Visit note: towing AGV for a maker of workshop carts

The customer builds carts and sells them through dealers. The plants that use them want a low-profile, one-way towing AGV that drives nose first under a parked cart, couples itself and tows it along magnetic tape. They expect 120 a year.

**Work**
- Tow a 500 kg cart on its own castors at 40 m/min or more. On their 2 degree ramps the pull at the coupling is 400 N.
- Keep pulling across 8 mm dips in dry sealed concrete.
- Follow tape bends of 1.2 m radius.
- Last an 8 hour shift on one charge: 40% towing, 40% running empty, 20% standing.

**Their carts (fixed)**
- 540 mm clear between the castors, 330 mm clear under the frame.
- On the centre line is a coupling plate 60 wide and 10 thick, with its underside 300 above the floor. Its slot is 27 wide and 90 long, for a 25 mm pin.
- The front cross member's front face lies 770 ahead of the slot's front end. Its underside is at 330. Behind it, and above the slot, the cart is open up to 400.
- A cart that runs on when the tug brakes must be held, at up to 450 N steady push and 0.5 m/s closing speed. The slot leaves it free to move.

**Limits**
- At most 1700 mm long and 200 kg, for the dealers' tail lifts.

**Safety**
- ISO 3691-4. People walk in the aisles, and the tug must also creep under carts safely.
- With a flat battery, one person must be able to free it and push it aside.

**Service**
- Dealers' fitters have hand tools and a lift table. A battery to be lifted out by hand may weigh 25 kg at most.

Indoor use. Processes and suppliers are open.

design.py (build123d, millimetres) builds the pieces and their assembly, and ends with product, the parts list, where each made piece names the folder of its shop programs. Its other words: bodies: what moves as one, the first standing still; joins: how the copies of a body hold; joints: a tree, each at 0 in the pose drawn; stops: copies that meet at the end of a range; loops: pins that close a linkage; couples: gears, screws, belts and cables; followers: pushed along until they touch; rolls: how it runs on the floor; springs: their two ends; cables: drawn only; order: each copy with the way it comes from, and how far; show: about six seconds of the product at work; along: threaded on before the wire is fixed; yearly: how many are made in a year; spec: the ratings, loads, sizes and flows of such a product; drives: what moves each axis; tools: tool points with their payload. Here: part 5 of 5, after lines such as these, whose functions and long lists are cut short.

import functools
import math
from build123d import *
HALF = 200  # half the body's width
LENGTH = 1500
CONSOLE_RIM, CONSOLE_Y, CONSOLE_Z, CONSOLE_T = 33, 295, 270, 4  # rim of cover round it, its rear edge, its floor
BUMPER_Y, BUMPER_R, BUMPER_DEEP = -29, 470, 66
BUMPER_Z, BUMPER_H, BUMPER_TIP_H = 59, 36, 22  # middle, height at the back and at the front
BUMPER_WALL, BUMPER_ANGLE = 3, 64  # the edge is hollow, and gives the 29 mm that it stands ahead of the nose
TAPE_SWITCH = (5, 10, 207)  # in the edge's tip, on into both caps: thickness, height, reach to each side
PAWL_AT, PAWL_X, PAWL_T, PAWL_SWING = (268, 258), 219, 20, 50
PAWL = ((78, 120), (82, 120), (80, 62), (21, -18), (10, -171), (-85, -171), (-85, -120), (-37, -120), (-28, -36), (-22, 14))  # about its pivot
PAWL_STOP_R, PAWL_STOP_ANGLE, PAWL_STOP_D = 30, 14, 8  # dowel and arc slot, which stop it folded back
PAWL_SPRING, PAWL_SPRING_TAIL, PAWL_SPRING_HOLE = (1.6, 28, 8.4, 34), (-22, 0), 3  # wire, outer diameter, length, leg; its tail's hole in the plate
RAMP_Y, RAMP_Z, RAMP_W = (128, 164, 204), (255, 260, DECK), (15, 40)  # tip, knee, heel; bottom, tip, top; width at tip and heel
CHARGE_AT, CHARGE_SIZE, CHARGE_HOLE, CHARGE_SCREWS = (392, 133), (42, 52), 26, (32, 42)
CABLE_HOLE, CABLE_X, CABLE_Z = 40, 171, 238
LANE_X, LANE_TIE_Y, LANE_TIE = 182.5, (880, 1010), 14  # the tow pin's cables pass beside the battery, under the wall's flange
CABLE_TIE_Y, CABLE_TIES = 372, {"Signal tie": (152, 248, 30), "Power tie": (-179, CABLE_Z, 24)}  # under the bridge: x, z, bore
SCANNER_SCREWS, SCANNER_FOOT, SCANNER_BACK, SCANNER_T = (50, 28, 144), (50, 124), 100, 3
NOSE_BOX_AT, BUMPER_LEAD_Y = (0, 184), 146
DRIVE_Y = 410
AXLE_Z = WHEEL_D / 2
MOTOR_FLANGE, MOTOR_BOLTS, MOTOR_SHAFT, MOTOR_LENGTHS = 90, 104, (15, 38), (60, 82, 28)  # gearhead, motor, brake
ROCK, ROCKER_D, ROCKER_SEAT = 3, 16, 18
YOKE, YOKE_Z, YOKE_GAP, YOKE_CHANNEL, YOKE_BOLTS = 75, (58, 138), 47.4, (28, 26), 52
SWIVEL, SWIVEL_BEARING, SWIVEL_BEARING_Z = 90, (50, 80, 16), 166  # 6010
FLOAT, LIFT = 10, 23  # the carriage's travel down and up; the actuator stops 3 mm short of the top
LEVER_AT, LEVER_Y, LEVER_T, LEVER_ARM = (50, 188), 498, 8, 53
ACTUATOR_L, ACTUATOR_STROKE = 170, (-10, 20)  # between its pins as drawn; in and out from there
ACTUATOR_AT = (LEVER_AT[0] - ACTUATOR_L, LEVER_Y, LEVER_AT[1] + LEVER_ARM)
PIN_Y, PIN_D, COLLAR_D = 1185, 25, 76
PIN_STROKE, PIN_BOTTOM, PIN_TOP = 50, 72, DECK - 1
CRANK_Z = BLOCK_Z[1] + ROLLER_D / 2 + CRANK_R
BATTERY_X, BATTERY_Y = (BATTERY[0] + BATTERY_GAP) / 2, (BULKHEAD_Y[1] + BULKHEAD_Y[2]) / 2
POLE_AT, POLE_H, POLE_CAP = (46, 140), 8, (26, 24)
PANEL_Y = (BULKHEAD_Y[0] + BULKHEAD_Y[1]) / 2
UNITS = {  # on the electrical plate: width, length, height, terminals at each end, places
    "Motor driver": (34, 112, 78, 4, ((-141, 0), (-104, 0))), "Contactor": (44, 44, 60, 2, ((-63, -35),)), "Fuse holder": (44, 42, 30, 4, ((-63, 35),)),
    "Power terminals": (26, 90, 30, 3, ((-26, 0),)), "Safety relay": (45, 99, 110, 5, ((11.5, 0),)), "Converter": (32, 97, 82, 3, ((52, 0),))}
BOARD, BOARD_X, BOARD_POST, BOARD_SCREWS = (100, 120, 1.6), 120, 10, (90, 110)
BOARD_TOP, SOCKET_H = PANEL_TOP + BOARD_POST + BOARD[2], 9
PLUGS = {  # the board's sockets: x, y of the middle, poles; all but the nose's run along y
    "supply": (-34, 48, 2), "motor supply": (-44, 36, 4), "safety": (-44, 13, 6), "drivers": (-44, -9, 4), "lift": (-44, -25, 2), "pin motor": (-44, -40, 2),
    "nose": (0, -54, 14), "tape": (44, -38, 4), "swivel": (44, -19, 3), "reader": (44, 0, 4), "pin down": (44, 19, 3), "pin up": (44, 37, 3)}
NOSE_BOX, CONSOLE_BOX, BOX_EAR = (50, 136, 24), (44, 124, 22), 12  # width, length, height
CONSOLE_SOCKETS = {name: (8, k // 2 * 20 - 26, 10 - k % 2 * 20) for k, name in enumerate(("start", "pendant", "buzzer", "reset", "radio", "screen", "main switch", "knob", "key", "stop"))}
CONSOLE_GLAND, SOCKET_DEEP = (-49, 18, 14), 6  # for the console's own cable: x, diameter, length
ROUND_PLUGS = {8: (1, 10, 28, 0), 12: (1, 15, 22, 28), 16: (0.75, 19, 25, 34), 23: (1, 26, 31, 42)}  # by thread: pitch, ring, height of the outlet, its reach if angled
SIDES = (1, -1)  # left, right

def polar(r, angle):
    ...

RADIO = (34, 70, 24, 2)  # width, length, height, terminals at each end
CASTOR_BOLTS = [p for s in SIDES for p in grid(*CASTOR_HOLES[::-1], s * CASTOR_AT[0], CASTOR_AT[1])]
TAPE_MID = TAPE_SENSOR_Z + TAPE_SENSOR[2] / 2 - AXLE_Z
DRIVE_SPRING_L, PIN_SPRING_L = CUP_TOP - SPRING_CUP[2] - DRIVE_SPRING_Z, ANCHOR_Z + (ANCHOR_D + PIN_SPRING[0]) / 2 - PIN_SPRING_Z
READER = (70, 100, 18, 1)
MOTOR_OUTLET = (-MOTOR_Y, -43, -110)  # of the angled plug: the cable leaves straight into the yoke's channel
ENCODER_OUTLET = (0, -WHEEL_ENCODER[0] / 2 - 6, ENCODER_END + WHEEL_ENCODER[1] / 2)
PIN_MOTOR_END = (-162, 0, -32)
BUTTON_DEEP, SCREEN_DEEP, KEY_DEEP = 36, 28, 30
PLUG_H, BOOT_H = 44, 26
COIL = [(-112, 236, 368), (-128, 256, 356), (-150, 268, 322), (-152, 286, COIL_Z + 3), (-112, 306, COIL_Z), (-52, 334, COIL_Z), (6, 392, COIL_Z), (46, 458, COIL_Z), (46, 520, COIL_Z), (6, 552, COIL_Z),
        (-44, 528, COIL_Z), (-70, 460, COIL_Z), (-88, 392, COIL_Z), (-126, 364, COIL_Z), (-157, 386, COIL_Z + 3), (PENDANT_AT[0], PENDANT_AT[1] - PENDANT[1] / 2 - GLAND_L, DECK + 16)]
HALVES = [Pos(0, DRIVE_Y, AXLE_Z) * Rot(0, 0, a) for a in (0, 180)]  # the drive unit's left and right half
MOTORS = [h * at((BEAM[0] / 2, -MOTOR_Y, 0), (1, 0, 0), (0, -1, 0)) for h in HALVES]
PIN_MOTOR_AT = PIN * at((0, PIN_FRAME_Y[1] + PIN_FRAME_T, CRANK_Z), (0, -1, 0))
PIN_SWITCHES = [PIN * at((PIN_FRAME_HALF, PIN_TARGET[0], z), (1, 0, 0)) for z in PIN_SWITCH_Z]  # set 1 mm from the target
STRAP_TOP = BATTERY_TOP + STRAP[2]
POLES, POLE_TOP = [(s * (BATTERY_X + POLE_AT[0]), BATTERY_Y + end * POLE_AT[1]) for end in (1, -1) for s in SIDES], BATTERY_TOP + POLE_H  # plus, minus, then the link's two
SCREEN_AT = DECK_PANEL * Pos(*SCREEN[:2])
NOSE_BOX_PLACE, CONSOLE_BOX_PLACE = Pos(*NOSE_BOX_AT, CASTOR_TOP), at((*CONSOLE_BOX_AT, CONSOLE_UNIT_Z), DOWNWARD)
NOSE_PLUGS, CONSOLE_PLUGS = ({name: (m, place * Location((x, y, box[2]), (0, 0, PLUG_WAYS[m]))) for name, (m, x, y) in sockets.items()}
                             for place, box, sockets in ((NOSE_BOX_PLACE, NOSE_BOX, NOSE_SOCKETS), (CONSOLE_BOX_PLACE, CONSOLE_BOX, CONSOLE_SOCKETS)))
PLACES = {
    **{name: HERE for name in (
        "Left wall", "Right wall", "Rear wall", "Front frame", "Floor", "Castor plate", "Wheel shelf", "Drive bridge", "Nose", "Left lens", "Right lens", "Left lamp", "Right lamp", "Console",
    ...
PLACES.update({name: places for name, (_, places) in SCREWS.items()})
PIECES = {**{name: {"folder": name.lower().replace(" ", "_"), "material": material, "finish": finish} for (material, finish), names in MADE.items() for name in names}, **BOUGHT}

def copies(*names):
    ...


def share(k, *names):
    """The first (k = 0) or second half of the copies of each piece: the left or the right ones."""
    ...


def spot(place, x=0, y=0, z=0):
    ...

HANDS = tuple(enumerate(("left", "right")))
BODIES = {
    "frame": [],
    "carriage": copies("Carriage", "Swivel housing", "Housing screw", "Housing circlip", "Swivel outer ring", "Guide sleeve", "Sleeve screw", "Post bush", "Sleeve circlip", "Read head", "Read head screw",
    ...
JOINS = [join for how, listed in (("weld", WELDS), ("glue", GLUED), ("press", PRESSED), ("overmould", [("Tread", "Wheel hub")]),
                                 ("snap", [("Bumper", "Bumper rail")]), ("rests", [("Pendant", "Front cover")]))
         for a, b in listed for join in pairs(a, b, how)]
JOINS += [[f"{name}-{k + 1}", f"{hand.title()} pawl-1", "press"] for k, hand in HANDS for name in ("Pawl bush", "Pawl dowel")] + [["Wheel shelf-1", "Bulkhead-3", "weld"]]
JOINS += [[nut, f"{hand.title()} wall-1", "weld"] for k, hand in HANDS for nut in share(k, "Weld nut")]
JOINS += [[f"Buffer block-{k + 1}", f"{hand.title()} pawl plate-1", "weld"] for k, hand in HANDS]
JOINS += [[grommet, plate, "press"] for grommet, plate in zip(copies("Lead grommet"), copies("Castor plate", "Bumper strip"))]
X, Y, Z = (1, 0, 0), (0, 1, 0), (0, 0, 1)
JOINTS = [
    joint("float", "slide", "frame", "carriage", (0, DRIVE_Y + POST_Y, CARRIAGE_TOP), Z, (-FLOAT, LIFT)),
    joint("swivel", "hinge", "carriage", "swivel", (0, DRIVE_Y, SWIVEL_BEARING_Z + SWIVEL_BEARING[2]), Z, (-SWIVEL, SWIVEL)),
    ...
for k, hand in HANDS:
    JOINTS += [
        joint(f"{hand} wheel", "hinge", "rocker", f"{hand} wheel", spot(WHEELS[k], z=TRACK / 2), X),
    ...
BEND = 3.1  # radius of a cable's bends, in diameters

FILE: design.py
def cable(d, finish, *corners):
    """A cable along straight runs with round bends. A body's name among the corners holds for those that follow."""
    body, points, bodies = "frame", [], []
    for corner in corners:
        if isinstance(corner, str):
            body = corner
        else:
            points.append(Vector(*corner))
            bodies.append(body)
    ways = [(b - a).normalized() for a, b in zip(points, points[1:])]
    need = [0] + [BEND * d * math.tan(math.radians(a.get_angle(b) / 2)) for a, b in zip(ways, ways[1:])] + [0]
    room = [min(1, (b - a).length / (m + n + 0.5)) for a, b, m, n in zip(points, points[1:], need, need[1:])]
    through = [(bodies[0], points[0], ways[0])]
    for k in range(1, len(ways)):
        reach = need[k] * min(room[k - 1], room[k])
        through += [(bodies[k], points[k] - ways[k - 1] * reach, ways[k - 1]), (bodies[k], points[k] + ways[k] * reach, ways[k])][:1 + (reach > 0.01)]
    through.append((bodies[-1], points[-1], ways[-1]))
    return {"d": d, "finish": finish, "through": [[b, [round(v, 2) for v in p], [round(v, 4) for v in w]] for b, p, w in through]}


def terminal(name, end, k, copy=0):
    """The mouth of a unit's terminal k at its front (-1) or rear (1) end."""
    wide, long, high, count = {"Card reader": READER, "Radio": RADIO, **UNITS}[name][:4]
    return spot(PLACES[name][copy], (k + 0.5) * (wide - 4) / count - wide / 2 + 2, end * (long / 2 - 8), high - 2)


def socket(name):
    return spot(PLACES["Control board"][0], *PLUGS[name][:2], BOARD[2] + SOCKET_H)


def outlet(plug, beyond=0):
    """Where the cable leaves a round plug, or a point further on."""
    m, place = plug
    _, _, high, reach = ROUND_PLUGS[m]
    return spot(place, reach + beyond, 0, high) if reach else spot(place, z=high + beyond)


def rise(end, z):
    return end, (end[0], end[1], z)


def drop(end, z):
    return rise(end, z)[::-1]


def jumper(d, finish, start, end, z):
    return cable(d, finish, *rise(start, z), *drop(end, z))


def up_to(place, depth, start, z, d=4):
    """From a plug under the console to the underside of one of its devices."""
    return jumper(d, SIGNAL, outlet(CONSOLE_PLUGS[start]) if isinstance(start, str) else start, spot(place, z=-depth), z)


PLUS, MINUS, POWER, SIGNAL, SAFETY = "red rubber", "black rubber", "orange rubber", "grey rubber", "yellow rubber"
PLUG_Z, PLUG_END = STRAP_TOP + 8, 40.5
LOOP_Y, LOOP_Z = 322, 244  # the drive unit's cables make a loop ahead of the swivel
ON_MOTOR_Z, CHANNEL_Z = AXLE_Z + MOTOR_FLANGE / 2 + 3, YOKE_Z[1] - YOKE_CHANNEL[1] + 6  # the encoders' cables are tied down on the motors, and enter the yoke low
RISER_Z = 214  # the safety cable turns up straight behind its plug, above a wheel that is lifted and swivelled
MOTOR_CABLE, POWER_LANE = 11, CABLE_TIES["Power tie"][0]
SERVICE_Z = 126  # the console's one cable lies in a loop, which lets the front cover rise 200 mm to be unplugged


def motor_cable(k):
    """Up the spindle, forward round the loop, and back along the right wall."""
    start, x, y, z = spot(MOTORS[k], *MOTOR_OUTLET), -5.7 * SIDES[k], LOOP_Y - 12 * k, LOOP_Z - 12 * k
    return cable(MOTOR_CABLE, POWER, "rocker", start, "swivel", (x, DRIVE_Y, start[2]), (x, DRIVE_Y, 170), "carriage", (x, DRIVE_Y, LOOP_Z), "frame", (x, y, LOOP_Z), (POWER_LANE, y, z),
                 (POWER_LANE, 640, z), *drop(terminal("Motor driver", 1, 0, 1 - k), z))


def left_lane(x, z, tie_x, tie_z):
    """Forward through the first bulkhead, outside the left post, and through the tie under the bridge."""
    return (x, 622, z), (x, 500, z), (tie_x, 410, tie_z), (tie_x, 310, tie_z)


def middle_lane(dx, dz):
    """Back through the first bulkhead's middle grommet."""
    return [(LEVER_AT[0] + dx, y, LEVER_AT[1] + dz) for y in (580, 623)]


def encoder_cable(k):
    """A motor's encoder and release switch: along the motor's top, under the swivel's stop, through the yoke, up the spindle, round the loop, and back to the safety relay."""
    s, start, lane = SIDES[k], spot(MOTORS[k], *ENCODER_OUTLET), middle_lane(4 - 8 * k, 11)
    (x, z), u, v, loop_y, loop_z = ((156, 238.5), (143, 255.5))[k], -6 * s, DRIVE_Y - 11 * s, LOOP_Y + 12 - 12 * k, 226 + 30 * k
    return cable(5, SAFETY, "rocker", *rise(start, ON_MOTOR_Z), (44 * s, DRIVE_Y - 86 * s, ON_MOTOR_Z), (46 * s, DRIVE_Y - 50 * s, ON_MOTOR_Z),
                 "swivel", (53 * s, v, CHANNEL_Z), (u, v, CHANNEL_Z), (u, v, 170), "carriage", (u, v, loop_z),
                 "frame", (u + 4 + 4 * k, loop_y, loop_z), (x, loop_y, z), (x, 450, z), (150 - 17 * k, 532 - 10 * k, 240 + 14 * k), (lane[0][0] + 6, 556, 216 + 6 * k), lane[0], *rise(lane[1], 232),
                 *drop(terminal("Safety relay", -1, 4 - k), 232))


def battery_lane(dx, dz):
    """Back along the left wall, beside the battery."""
    return [(LANE_X + dx, y, CABLE_Z + dz) for y in (735, 1150)]


CABLES = [
    # battery to the fuse block's plus bar (its rear terminals) and to the minus bar
    cable(8, MINUS, *[(x - math.copysign(POLE_CAP[0] / 2, x), y, POLE_TOP + 14) for x, y in POLES[2:]]),
    *[cable(8, finish, (x - s * POLE_CAP[0] / 2, y, POLE_TOP + 14), (s * 90, y, 250), (s * 50, 1048, 262), (s * 9, 1018, PLUG_Z + 14), (s * 9, BATTERY_Y + PLUG_END, PLUG_Z))
      for s, (x, y), finish in zip(SIDES, POLES, (PLUS, MINUS))],
    cable(8, PLUS, (-9, BATTERY_Y - PLUG_END, PLUG_Z), (-9, 884, PLUG_Z + 14), (-45, 866, 264), (-172, 838, 246), (-172, 745, 246), (-130, 716, 260), *drop(terminal("Fuse holder", 1, 0), 250)),
    cable(8, MINUS, (9, BATTERY_Y - PLUG_END, PLUG_Z), (9, 874, PLUG_Z + 18), (-45, 850, 266), (-163, 826, 243), (-163, 744, 243), (-122, 741, 260), *drop(terminal("Power terminals", 1, 0), 257)),
    # drive rail: 50 A fuse, contactor, drivers
    jumper(8, PLUS, terminal("Fuse holder", -1, 0), terminal("Contactor", 1, 1), 190),
    jumper(6, PLUS, terminal("Contactor", 1, 0), terminal("Motor driver", -1, 2, 1), 215),
    cable(6, PLUS, *rise(terminal("Contactor", 1, 0), 204), (-128, 668, 204), *drop(terminal("Motor driver", -1, 2, 0), 204)),
    jumper(6, MINUS, terminal("Power terminals", -1, 0), terminal("Motor driver", -1, 3, 1), 224),
    cable(6, MINUS, *rise(terminal("Power terminals", -1, 1), 232), (-100, 652, 232), *drop(terminal("Motor driver", -1, 3, 0), 232)),
    motor_cable(0), motor_cable(1),
    # charge socket: plus to the 25 A fuse, minus to the minus bar
    *[cable(5, finish, *rise((HALF - 9, CHARGE_AT[0] + dy, CHARGE_AT[1] + CHARGE_HOLE / 2 - 1), z), (HALF - 9, 450, z), (x, 520, z), (x, 640, z), *drop(end, top))
      for finish, dy, x, z, end, top in ((PLUS, -3, 180, 230.5, terminal("Fuse holder", -1, 1), 238), (MINUS, 3, 175, 226, terminal("Power terminals", 1, 1), 232))],
    cable(4, SAFETY, *rise((HALF - 9, CHARGE_AT[0] - 8, CHARGE_AT[1] + CHARGE_HOLE / 2 - 3), 236), (172, 410, 236), (174.5, 520, 234.5), (174.5, 618, 234.5), (120, 622, 250),
          *drop(terminal("Safety relay", -1, 1), 266)),  # its pilot contact
    # lift and pin motor: 10 A fuse to the board's relays
    jumper(4, PLUS, terminal("Fuse holder", -1, 2), socket("motor supply"), 227), jumper(4, MINUS, terminal("Power terminals", 1, 2), socket("motor supply"), 216),
    # control rail: 5 A fuse to the converter
    jumper(4, PLUS, terminal("Fuse holder", -1, 3), terminal("Converter", -1, 1), 221),
    cable(4, MINUS, *rise(terminal("Power terminals", -1, 2), 212), (14, 668, 212), *drop(terminal("Converter", -1, 0), 212)),
    cable(4, SIGNAL, *rise(terminal("Converter", -1, 2), 242), *left_lane(175, 241.5, 148, 243), (130, 270, 200), (0, 236, 176), *drop(outlet(NOSE_PLUGS["main switch"]), 176)),  # to the main switch
    jumper(4, POWER, terminal("Converter", 1, 1), socket("supply"), 198), jumper(4, POWER, terminal("Converter", 1, 0), terminal("Safety relay", 1, 2), 246),
    # stop circuit: the contactor's coil and mirror contact; each driver's safe torque off and brake supply; the board; the nose
    jumper(4, SAFETY, terminal("Safety relay", -1, 0), terminal("Contactor", -1, 1), 240),
    *[cable(5, SAFETY, *rise(terminal("Safety relay", 1, k), z), (-25, 746, z), (-75 - 25 * k, 750, z), *drop(terminal("Motor driver", 1, 3, 1 - k), z)) for k, z in enumerate((222, 229))],
    jumper(5, SAFETY, terminal("Safety relay", 1, 4), socket("safety"), 233),
    cable(7, SAFETY, *rise(terminal("Safety relay", -1, 2), 254), (120, 650, 254), *left_lane(178, 247.5, 150, 254), (146, 272, 222),
          *drop(outlet(NOSE_PLUGS["safety"], 23), RISER_Z), outlet(NOSE_PLUGS["safety"])),
    cable(9, SIGNAL, *rise(socket("nose"), 175), (176, 690, 250), *left_lane(182, 238.5, 159, 248), (159, 262, 205), (110, 262, 165), *[outlet(NOSE_PLUGS["signal"], beyond) for beyond in (30, 0)]),
    encoder_cable(0), encoder_cable(1),
    # the board's loads and sensors
    jumper(4, SIGNAL, socket("drivers"), terminal("Motor driver", -1, 1, 1), 246), cable(4, SIGNAL, *rise(terminal("Motor driver", -1, 0, 1), 194), (-134, 612, 194), *drop(terminal("Motor driver", -1, 0, 0), 194)),
    cable(5, POWER, "actuator", (-88, LEVER_Y + 21, 200), (-88, LEVER_Y + 50, 200), "frame", *middle_lane(-9, 2), (96, 623, 192), *drop(socket("lift"), 176)),
    cable(5, SIGNAL, "rocker", spot(HALVES[0], 40, -164.5, TAPE_MID + 30.5), (40, DRIVE_Y - 164.5, 124), (54, DRIVE_Y - 60, 124), "swivel", (54, DRIVE_Y - 11, 124), (0, DRIVE_Y - 11, 124),
          (0, DRIVE_Y - 11, 170), "carriage", (0, DRIVE_Y - 11, 233), "frame", (0, LOOP_Y + 20, 233), (142, LOOP_Y + 20, 248), (142, 515, 248), *middle_lane(0, -4), (140, 617, 184), *drop(socket("tape"), 184)),
    cable(4, SIGNAL, "carriage", (8, DRIVE_Y + 52, 205), (50, DRIVE_Y + 52, 205), "frame", (140, DRIVE_Y + 48, 228), (140, 512, 234), *middle_lane(8, -9), (100, 640, 172), *drop(socket("swivel"), 172)),
    cable(4, SIGNAL, *rise(terminal("Card reader", -1, 0), 84), (184, PANEL_Y + 18, 84), (184, PANEL_Y + 18, 140), *drop(socket("reader"), 140)),
    cable(6, POWER, *rise(socket("pin motor"), 205), *battery_lane(0, 3.5), (150, 1330, 225), (-186, 1330, CRANK_Z), *[spot(PIN_MOTOR_AT * Pos(PIN_MOTOR_END), x) for x in (-24, 0)]),
    *[cable(4, SIGNAL, *rise(socket(name), 200 + 8 * k), *battery_lane(dx, -2.5), (120, spot(place)[1], spot(place)[2]), spot(place, z=30))
      for k, (name, dx, place) in enumerate(zip(("pin down", "pin up"), (2.1, -2.1), PIN_SWITCHES))],
    # under the console, wired on the bench
    up_to(PLACES["Pendant socket"][0], 16, "pendant", 186, 5), up_to(PLACES["Start button"][0], BUTTON_DEEP, "start", 195), up_to(PLACES["Start button"][1], BUTTON_DEEP, "reset", 189),
    up_to(PLACES["Buzzer"][0], BUTTON_DEEP, "buzzer", 195), up_to(SCREEN_AT * Pos(0, 28), SCREEN_DEEP, "screen", 192, 5), up_to(PLACES["Key switch"][0], KEY_DEEP, "key", 195),
    up_to(PLACES["Stop button"][0], BUTTON_DEEP, "stop", 195), up_to(PLACES["Toggle switch"][0], CONSOLE_T + 20, "main switch", 190),
    up_to(PLACES["Potentiometer"][0], CONSOLE_T + 12, "knob", 184), jumper(4, SIGNAL, outlet(CONSOLE_PLUGS["radio"]), terminal("Radio", -1, 0), 186),
    *[up_to(place, 12, terminal("Radio", end, 1), 222, 3) for place, end in zip(PLACES["Aerial"], (-1, 1))],
    # in the nose
    cable(10, SIGNAL, *rise(spot(CONSOLE_BOX_PLACE, CONSOLE_GLAND[0], 0, CONSOLE_BOX[2] + CONSOLE_GLAND[2]), SERVICE_Z), (-85, 72, SERVICE_Z), (-172, 100, SERVICE_Z + 12),
          *[outlet(NOSE_PLUGS["console"], beyond) for beyond in (76, 0)]),
    cable(4, SIGNAL, *rise(outlet(NOSE_PLUGS["left lamp"]), 174), (150, 130.8, 215), (193, 113.6, 215)),
    cable(4, SIGNAL, *rise(outlet(NOSE_PLUGS["right lamp"]), 174), (-50, 122, 174), (-110, 113.6, 190), (-150, 113.6, 215), (-193, 113.6, 215)),
    cable(6, SAFETY, (12, SCANNER_BACK, 178), (12, SCANNER_BACK + 10, 178), *[outlet(NOSE_PLUGS["scanner"], beyond) for beyond in (10, 0)]),
    cable(4, SAFETY, (0, BUMPER_Y + BUMPER_WALL + TAPE_SWITCH[0], BUMPER_Z), (0, BUMPER_LEAD_Y, BUMPER_Z), (0, BUMPER_LEAD_Y, 175), *drop(outlet(NOSE_PLUGS["edge"]), 175)),
    # from the pendant's plug to its coil
    cable(6, MINUS, *rise(spot(PLACES["Plug boot"][0], z=PLUG_H + BOOT_H), 352), (-104, 212, 377), (COIL[0][0], COIL[0][1], COIL[0][2] + 5)),
]


# ---------------------------------------------------------------- order of assembly
# Screws of the drive unit, lift, tow pin and castors, and all set screws, go in with medium threadlocker.
def put(names, way=Z, travel=60):
    return {"put": copies(names) if isinstance(names, str) else names, "from": list(way), "travel": travel}


def driven(name, listed=None):
    """Steps for screws, nuts and pins, each of which comes along its own axis."""
    ways = {}
    for copy, place in zip(copies(name), PLACES[name]):
        if listed is None or copy in listed:
            ways.setdefault(tuple(round(v, 3) + 0 for v in place.z_axis.direction), []).append(copy)
    return [put(names, way, 230 if name == "Tie rod" else 45) for way, names in ways.items()]


def group(name, steps, way=Z, travel=60):
    return [{"group": name, "steps": steps}, put([f"@{name}"], way, travel)]


BACK, FRONT, BELOW, RIGHT = Y, (0, -1, 0), (0, 0, -1), (-1, 0, 0)
OUTWARD = (X, RIGHT)


def drive_side(k, hand):
    out, inward, mine = OUTWARD[k], OUTWARD[1 - k], lambda *names: share(k, *names)
    bearing = lambda j: [mine(name)[j] for name in ("Wheel inner ring", "Wheel outer ring")]
    wheel = [put(mine("Wheel hub")), {"put": mine("Tread"), "in_place": "poured"},  # it is moulded onto the hub
             put(bearing(0), out), put(mine("Bearing spacer"), out), put(bearing(1), out), put(mine("Hub circlip"), out),
             put(mine("Wheel sprocket"), inward), *driven("Sprocket screw", mine("Sprocket screw"))]
    motor = [put(mine("Motor plate")), put(mine("Gearhead", "Drive motor", "Brake", "Brake lever", "Release switch", "Wheel encoder", "Motor shaft"), inward),
             put(mine("Motor washer"), out), *driven("Motor bolt", mine("Motor bolt")),
             put(mine("Motor key"), Z, 10), put(mine("Motor sprocket"), out), *driven("Sprocket set screw", mine("Sprocket set screw"))]
    return [put(mine("Axle"), out), *group(f"{hand} motor", motor, out, 200), *driven("Motor plate screw", mine("Motor plate screw")),
            *group(f"{hand} wheel", wheel, out, 80), put(mine("Axle circlip"), out), {"put": mine("Chain"), "in_place": "opened"},
            put(mine("Chain guard"), Z, 110), *driven("Guard screw", mine("Guard screw"))]


def sleeve_steps(k):
    return [put(share(k, "Guide sleeve")), *[put([share(k, name)[end]], way) for end, way in enumerate((BELOW, Z)) for name in ("Post bush", "Sleeve circlip")]]


def swivel_bearing(j):
    return [f"Swivel inner ring-{j}", f"Swivel outer ring-{j}"]


CHASSIS_STEPS = [
    put("Right wall"), put(share(1, "Weld nut"), X), put("Floor", X), put("Foot nut"), put("Bulkhead", X), put("Wheel shelf", X), put("Shelf rib", BELOW),
    put("Front frame", X), put("Castor plate", FRONT), put("Cheek", FRONT),
    *group("bridge", [put("Drive bridge"), put("Lever lug", BELOW), put("Actuator lug", BELOW)], X, 400),
    *group("left wall", [put("Left wall"), put(share(0, "Weld nut"), RIGHT)], X), put("Rear wall", BACK)]
CARRIAGE_STEPS = [
    put("Carriage"), *group("housing", [put("Swivel housing"), put(swivel_bearing(2), BELOW), put(swivel_bearing(1), BELOW), put("Housing circlip", BELOW)]), *driven("Housing screw"),
    *[step for k, hand in HANDS for step in group(f"{hand} sleeve", sleeve_steps(k), BELOW, 100)],
    *driven("Sleeve screw"), put("Roller block"), *driven("Roller block screw"), put("Lift roller", BACK), *group("stop", [put("Swivel stop"), put("Stop sleeve")], BELOW)]
DRIVE_STEPS = [
    put("Axle beam"), put(["Rocker bush-1"], BACK), put(["Rocker bush-2"], FRONT), put("Yoke", Z, 80), put("Rocker pin", BACK, 90), put("Rocker circlip", FRONT),
    *[step for k, hand in HANDS for step in drive_side(k, hand)],
    *[{"put": share(k, "Motor plug"), "path": [[0, 9 * SIDES[k], 0], [0, 0, 60]]} for k, _ in HANDS],
    put("Sensor plate", FRONT), *driven("Sensor plate screw"), put("Tape sensor", FRONT), *driven("Tape sensor screw"),
    *group("spindle", [put("Spindle"), *driven("Swivel dog")]), *driven("Spindle screw"), *group("carriage", CARRIAGE_STEPS, Z, 100),
    put("Locknut"), put("Magnet ring"), put("Read head"), *driven("Read head screw"),
    put("Drive spring", Z, 100), put("Spring cup"), put("Cage screw", Z, 110)]  # a press holds each cup down while its screw goes in
PIN_STEPS = [
    put("Pin base"), put("Pin cheek"), put("Pin top plate"), put("Pin motor plate", BACK), put(copies("Pin motor", "Pin motor shaft"), BACK), *driven("Pin motor screw"),
    put("Crank key", BELOW, 10), *group("crank", [put("Crank"), put("Crank roller", FRONT)], FRONT, 100), *driven("Crank set screw"), put("Pin bush", Z, 70),
    *group("collar", [put("Pin collar"), put("Wiper")]), *driven("Collar screw"),
    *group("block", [put("Pin block"), *driven("Target screw")], BELOW), *driven("Guide screw"), put("Pin damper", FRONT), put("Tow pin", BELOW, 220), put("Cross pin", FRONT),
    put("Spring bar", BELOW), *driven("Spring bar screw"), *driven("Spring anchor"), put("Pin switch", X), put("Pin switch nut", X), put(["Pin spring-1"], X), put(["Pin spring-2"], RIGHT)]
PANEL_STEPS = [put("Electrical plate"), *[put(name) for name in UNITS], *driven("Unit screw"), put("Board standoff"), put("Control board"), *driven("Board screw")]
NOSE_STEPS = [put("Nose")] + [
    step for k, hand in HANDS for step in group(f"{hand} lamp", [put(f"{hand.title()} lens"), put(f"{hand.title()} lamp", (-SIDES[k], 1, 0))], OUTWARD[k], 120)]
NOSE_PLUGGED, CONSOLE_PLUGGED = copies("Sensor plug")[:-len(CONSOLE_SOCKETS)], copies("Sensor plug")[-len(CONSOLE_SOCKETS):]
CONSOLE_STEPS = [
    put("Front cover"), put("Console", BELOW), put(copies("Screen", "Screen glass")), put("Screen clamp", BELOW), *driven("Screen screw"),
    put(copies("Stop button", "Stop head")), put("Start button"), put("Buzzer"), put("Button nut", BELOW), put("Toggle switch", BELOW), put("Legend plate"), put("Toggle nut"),
    put("Key switch"), put("Key switch nut", BELOW),
    put("Potentiometer", BELOW), put("Potentiometer nut"), put("Knob"), put("Aerial"), put("Aerial nut", BELOW), put("Pendant socket"), put("Socket nut", BELOW),
    put("Console insert", BELOW), put("Console terminals", BELOW), put("Radio", BELOW), *driven("Console unit screw"), put(CONSOLE_PLUGGED, BELOW, 20)]
ORDER = [
    *CHASSIS_STEPS, put(["Lead grommet-1"]), put("Lane tie", RIGHT, 30), *[put(name, BELOW, 20) for name in CABLE_TIES], *driven("Cable tie screw"),
    {"put": copies("Lift actuator", "Actuator rod"), "path": [[24, 0, 0], [0, 30, 0], [0, 0, -260]]}, put(["Clevis pin-1"], BACK, 30), put(["Clevis clip-1"], Z, 8),
    put("Panel standoff"), *driven("Standoff screw"), *group("drive unit", DRIVE_STEPS, BELOW, 280),  # it is raised on a lift table
    *[step for k, hand in HANDS for step in group(f"{hand} post", [put(share(k, "Guide post")), put(share(k, "Post circlip"))], Z, 260)],
    put("Post foot", BELOW), put("Foot washer", BELOW), *driven("Foot screw"), *driven("Post screw"),
    {"group": "lever", "steps": [put("Lift lever"), put("Lever bush", FRONT)]}, {"put": ["@lever"], "path": [[30, 0, 0], [0, 50, 0], [0, 0, 140]]},
    *[{"put": [copy], "path": [[0, 40, 0], [0, 0, 120]]} for copy in ("Lever pivot-1", "Clevis pin-2")], put(["Clevis clip-2"], Z, 8), put("Grommet", BACK, 20), put("Blanking plug", FRONT, 20),
    put(copies("Castor top", "Castor fork", "Castor wheel"), BELOW, 110),
    *[{"put": copies("Castor bolt")[k:k + 2], "path": [[0, 0, -13], [(k % 4 - 1) * 15, 0, 0], [0, 0, -90]]} for k in range(0, len(CASTOR_BOLTS), 2)],  # round the fork
    put(copies("Rear fork", "Rear wheel"), BELOW, 130), *driven("Rear castor screw"),
    *group("pin module", PIN_STEPS, Z, 240), put("Mount spring"), put("Mount washer"), *driven("Mount screw"),
    put("Reader plate", Z, 250), *driven("Reader plate screw"), put("Card reader", Z, 250), *driven("Reader screw"),
    *group("electrics", PANEL_STEPS, Z, 200), *driven("Panel screw"), put("Charge socket", X), *driven("Charge socket screw"),
    *group("scanner", [put("Scanner bracket"), put(copies("Scanner", "Scanner base", "Scanner display"), FRONT), *driven("Scanner screw")]), *driven("Scanner foot screw"),
    put("Nose terminals"), *driven("Nose unit screw"), *group("nose", NOSE_STEPS, FRONT, 240), *driven("Nose screw"),
    *[put(plugs, Z, 20) for plugs in (NOSE_PLUGGED, "Scanner plug", "Harness plug", "Console plug")],
    *group("bumper", [put("Bumper strip"), put("Bumper bracket", BACK), put(["Lead grommet-2"], BACK), put("Bumper rail", FRONT), *driven("Bumper rail screw"),
                      put(copies("Bumper", "Bumper cap", "Tape switch"), FRONT)], BELOW, 80), *driven("Bumper screw"),
    *[step for k, hand in HANDS for step in group(f"{hand} pawl plate", [put(f"{hand.title()} pawl plate"), put(share(k, "Buffer block"), OUTWARD[k])], OUTWARD[k])],
    *driven("Ramp spacer"), *[put(f"{hand.title()} ramp", OUTWARD[k]) for k, hand in HANDS], *[put(share(k, name), OUTWARD[k]) for k, _ in HANDS for name in ("Rail", "Pawl spacer")],
    *driven("Ramp screw"), *driven("Pawl plate screw"), *driven("Rail screw"), *driven("Pawl buffer"), *[put(f"{hand.title()} pawl spring", OUTWARD[k]) for k, hand in HANDS],
    *[step for k, hand in HANDS for step in group(f"{hand} pawl", [put(f"{hand.title()} pawl"), *[put(share(k, name), OUTWARD[1 - k]) for name in ("Pawl bush", "Pawl dowel")]], OUTWARD[k])],
    *driven("Pawl pivot"), *driven("Pawl nut"),
    put("Battery tray", Z, 250), put("Battery", Z, 250), *driven("Tie rod"), put("Tie nut", BELOW),
    *group("strap", [put("Battery strap"), put("Battery plug"), put("Plug washer"), *driven("Battery plug screw")]), put("Wing nut"), put("Pole fuse"), put("Pole cap"),
    put("Rear cover"), *driven("Rear cover screw"), put("Battery lid"), *driven("Lid screw"), *group("console", CONSOLE_STEPS), *driven("Front cover screw"),
    put(copies("Pendant plug", "Plug boot")), put(copies("Pendant", "Pendant gland", "Pendant keys", "Enabling switch", "Pendant screw", "Coiled cable")),
]

product = {
    "name": "Low-profile towing AGV",
    "yearly": 120,
    "pieces": PIECES,
    "bodies": BODIES,
    "joins": JOINS,
    "joints": JOINTS,
    "stops": [{"joint": "float", "at": -FLOAT, "between": ["Guide sleeve-1", "Post foot-1"]}, {"joint": "float", "at": LIFT, "between": ["Guide sleeve-1", "Drive bridge-1"]},
              {"joint": "swivel", "at": -SWIVEL, "between": ["Swivel dog-1", "Stop sleeve-1"]}, {"joint": "swivel", "at": SWIVEL, "between": ["Swivel dog-2", "Stop sleeve-1"]},
              *[{"joint": "rock", "at": s * ROCK, "between": ["Axle beam-1", "Yoke-1"]} for s in SIDES],
              {"joint": "tow pin", "at": PIN_STROKE, "between": ["Pin damper-1", "Pin bush-1"]},
              *[{"joint": f"{hand} pawl", "at": 0, "between": [f"{hand.title()} pawl-1", share(k, "Pawl buffer")[0]]} for k, hand in HANDS],
              *[{"joint": f"{hand} pawl", "at": PAWL_SWING, "between": [f"Pawl dowel-{k + 1}", f"{hand.title()} pawl plate-1"]} for k, hand in HANDS]],
    "loops": [{"between": ["actuator rod", "lever"], "at": spot(Pos(ACTUATOR_AT), ACTUATOR_L), "axis": list(Y)}],
    "couples": [{"follows": f"{hand} motor", "drive": f"{hand} wheel", "between": share(k, "Motor sprocket", "Wheel sprocket"), "belt": f"Chain-{k + 1}"} for k, hand in HANDS],
    "followers": [{"joint": "float", "between": ["Lift roller-1", "Lift lever-1"], "toward": -1}, {"joint": "tow pin", "between": ["Pin block-1", "Crank roller-1"], "toward": 1}],
    "springs": [{"copy": f"Drive spring-{k + 1}", "from": ["carriage", spot(place)], "to": ["frame", spot(place, z=DRIVE_SPRING_L)]} for k, place in enumerate(PLACES["Drive spring"])]
    + [{"copy": f"Pin spring-{k + 1}", "from": ["pin", spot(place)], "to": ["frame", spot(place, z=PIN_SPRING_L)]} for k, place in enumerate(PLACES["Pin spring"])]
    + [{"copy": f"{hand.title()} pawl spring-1", "from": ["frame", spot(place, -5 * s, *PAWL_SPRING_TAIL)], "to": [f"{hand} pawl", spot(place, 8 * s, *polar(PAWL_STOP_R, PAWL_STOP_ANGLE - 9))]}
       for s, (_, hand) in zip(SIDES, HANDS) for place in PLACES[f"{hand.title()} pawl spring"]],
    "rolls": {"along": list(FRONT),
              "wheels": [[f"{hand} {joint_name}", f"{tyre}-{k + 1}"] for k, hand in HANDS for joint_name, tyre in (("wheel", "Tread"), ("castor wheel", "Castor wheel"), ("rear wheel", "Rear wheel"))]},
    # 400 N at the pin and the vehicle's own 170 kg on 2 degrees ask 490 N, or 18.5 N m a wheel; after the chain each gets 22
    "drives": [*[{"joint": f"{hand} wheel", "by": share(k, "Drive motor", "Motor shaft"), "rated": 22, "peak": 40, "speed": 600, "brake": True} for k, hand in HANDS],
               {"joint": "lift", "by": ["Lift actuator-1", "Actuator rod-1"], "rated": 2000, "peak": 2000, "speed": 5, "brake": True},  # a self-locking screw
               {"joint": "crank", "by": ["Pin motor-1", "Pin motor shaft-1"], "rated": 10, "peak": 15, "speed": 180, "brake": True}],  # a self-locking worm
    "tools": [{"on": "Tow pin-1", "at": [0, PIN_Y, PIN_TOP], "payload_kg": 0}],  # the rated 500 kg are towed on the cart's own castors and stand under loads
    # Supply rails, all free of the chassis
    #   battery, 24 V 70 Ah: two batteries, link, 80 A fuse on the plus pole, plug, 10 mm2; plus goes to the fuse block's bar, minus to the minus bar
    #   drive, 24 V, 30 A rated, 55 A for seconds: 50 A fuse, contactor, two drivers; each feeds its motor by one hybrid cable through the spindle (3 x 2 mm2, brake, Hall sensors)
    #   charge, 20 A: the socket's plus through the 25 A fuse to the bar, its minus to the minus bar; its pilot contact opens as the plug goes in
    #   lift (2.2 A) and pin motor (3.2 A), one at a time: 10 A slow fuse, the board's relays; their starting current comes from the battery
    #   control, 24 V 3 A: 5 A fuse, converter, which the toggle switches on; it feeds the safety relay with its encoders, the brakes and the control board
    #   logic, 5 V 0.1 A: regulator on the control board
    # The board's inputs take the swivel's read head, the two pin switches and the scanner's warning field, in which the vehicle slows down.
    # Two high-side outputs ask the safety relay for the scanner's field: wide when towing, narrow at creep speed under a cart.
    # Its RS-485 bus reaches the drivers, tape sensor, card reader and, by the nose cable, screen, radio and pendant; that cable also carries buttons, mode, knob, lamps and buzzer.
    # The safety relay's 17 inputs: by the safety cable, stop button (2), edge, scanner (2) and its warning field, reset, key switch (2) and the pendant's enabling switch (2);
    #   by their own cables, each brake's release switch, the charge socket's pilot, the contactor's mirror contact and the board's two field lines. Each motor's encoder goes to its speed monitor.
    # Its four safe outputs:
    #   safe torque off at both drivers, and the brakes' supply: cut by every stop; after the scanner's they return by themselves once the field is clear;
    #     they stay cut while a brake lever is off its switch or the charging plug is in
    #   the contactor, whose mirror contact it reads back: cut by stop button and edge, until reset
    #   the coils of the board's relays: cut by the stop button alone, so lift and pin still work at an obstacle
    # The relay, not the board, sets the scanner's field: it grants the narrow one only while both encoders read under 0.1 m/s, and stops the vehicle if either goes over.
    # At that speed the train stops within 12 mm of the edge's 29: 5 mm in the 50 ms until the brakes hold, and 3.4 J against 490 N.
    # Hand mode needs the key. Edge and scanner are then muted only while the enabling switch is held half in, and the same 0.1 m/s is watched; let go or squeezed, it cuts the torque.
    # Without power, a lever on each brake frees its wheel, and the pin can be pushed down against its springs.
    # The hand release that latches it down from outside the cart is still missing, and holds up the release of this model.
    # Orange, grey and yellow cables have several cores, with their own return; each is drawn as one line
    "cables": CABLES,
    "order": ORDER,
    "show": [{"move": {"roll": 500, "left pawl": 45, "right pawl": 45}, "seconds": 1.5}, {"move": {"left pawl": 0, "right pawl": 0, "crank": 180}, "seconds": 1},
             {"move": {"roll": 1100, "swivel": 30}, "seconds": 1.5}, {"move": {"swivel": 0, "crank": 360}, "seconds": 1}, {"move": {"lift": ACTUATOR_STROKE[1]}, "seconds": 2}],
    # A shift is 40% towing at 232 W, 40% running empty at 40 W and 20% standing, with 55 W for controls and brakes: 164 W, or 1310 of the 1340 Wh that the batteries give.
    # For that the control board holds a loaded tug to 40 m/min.
    # The watts are the rated input, which it draws only on a slope with the full load.
    "spec": {"size": [LENGTH - BUMPER_Y, 2 * (HALF + RAMP_W[1]), PAWL_AT[1] + PAWL[0][1]], "volts": 24, "watts": 750, "run_hours": 8,
             "grams": 170000,
             "work": [{"drive": "crank", "by": "motor", "out": "tow pin", "travel": PIN_STROKE, "newtons": 30, "rated": 10000}],
             "loads": [{"on": "Tow pin-1", "newtons": 400, "way": list(BACK), "at": [0, PIN_Y, PIN_TOP]},  # 500 kg towed up a 2 degree slope
                       {"on": "Left pawl-1", "newtons": 450, "way": list(FRONT), "at": [PAWL_X + PAWL_T / 2, PAWL_AT[0] + PAWL[2][0], PAWL_AT[1] + 90]}]},  # that cart, braked by one pawl
}
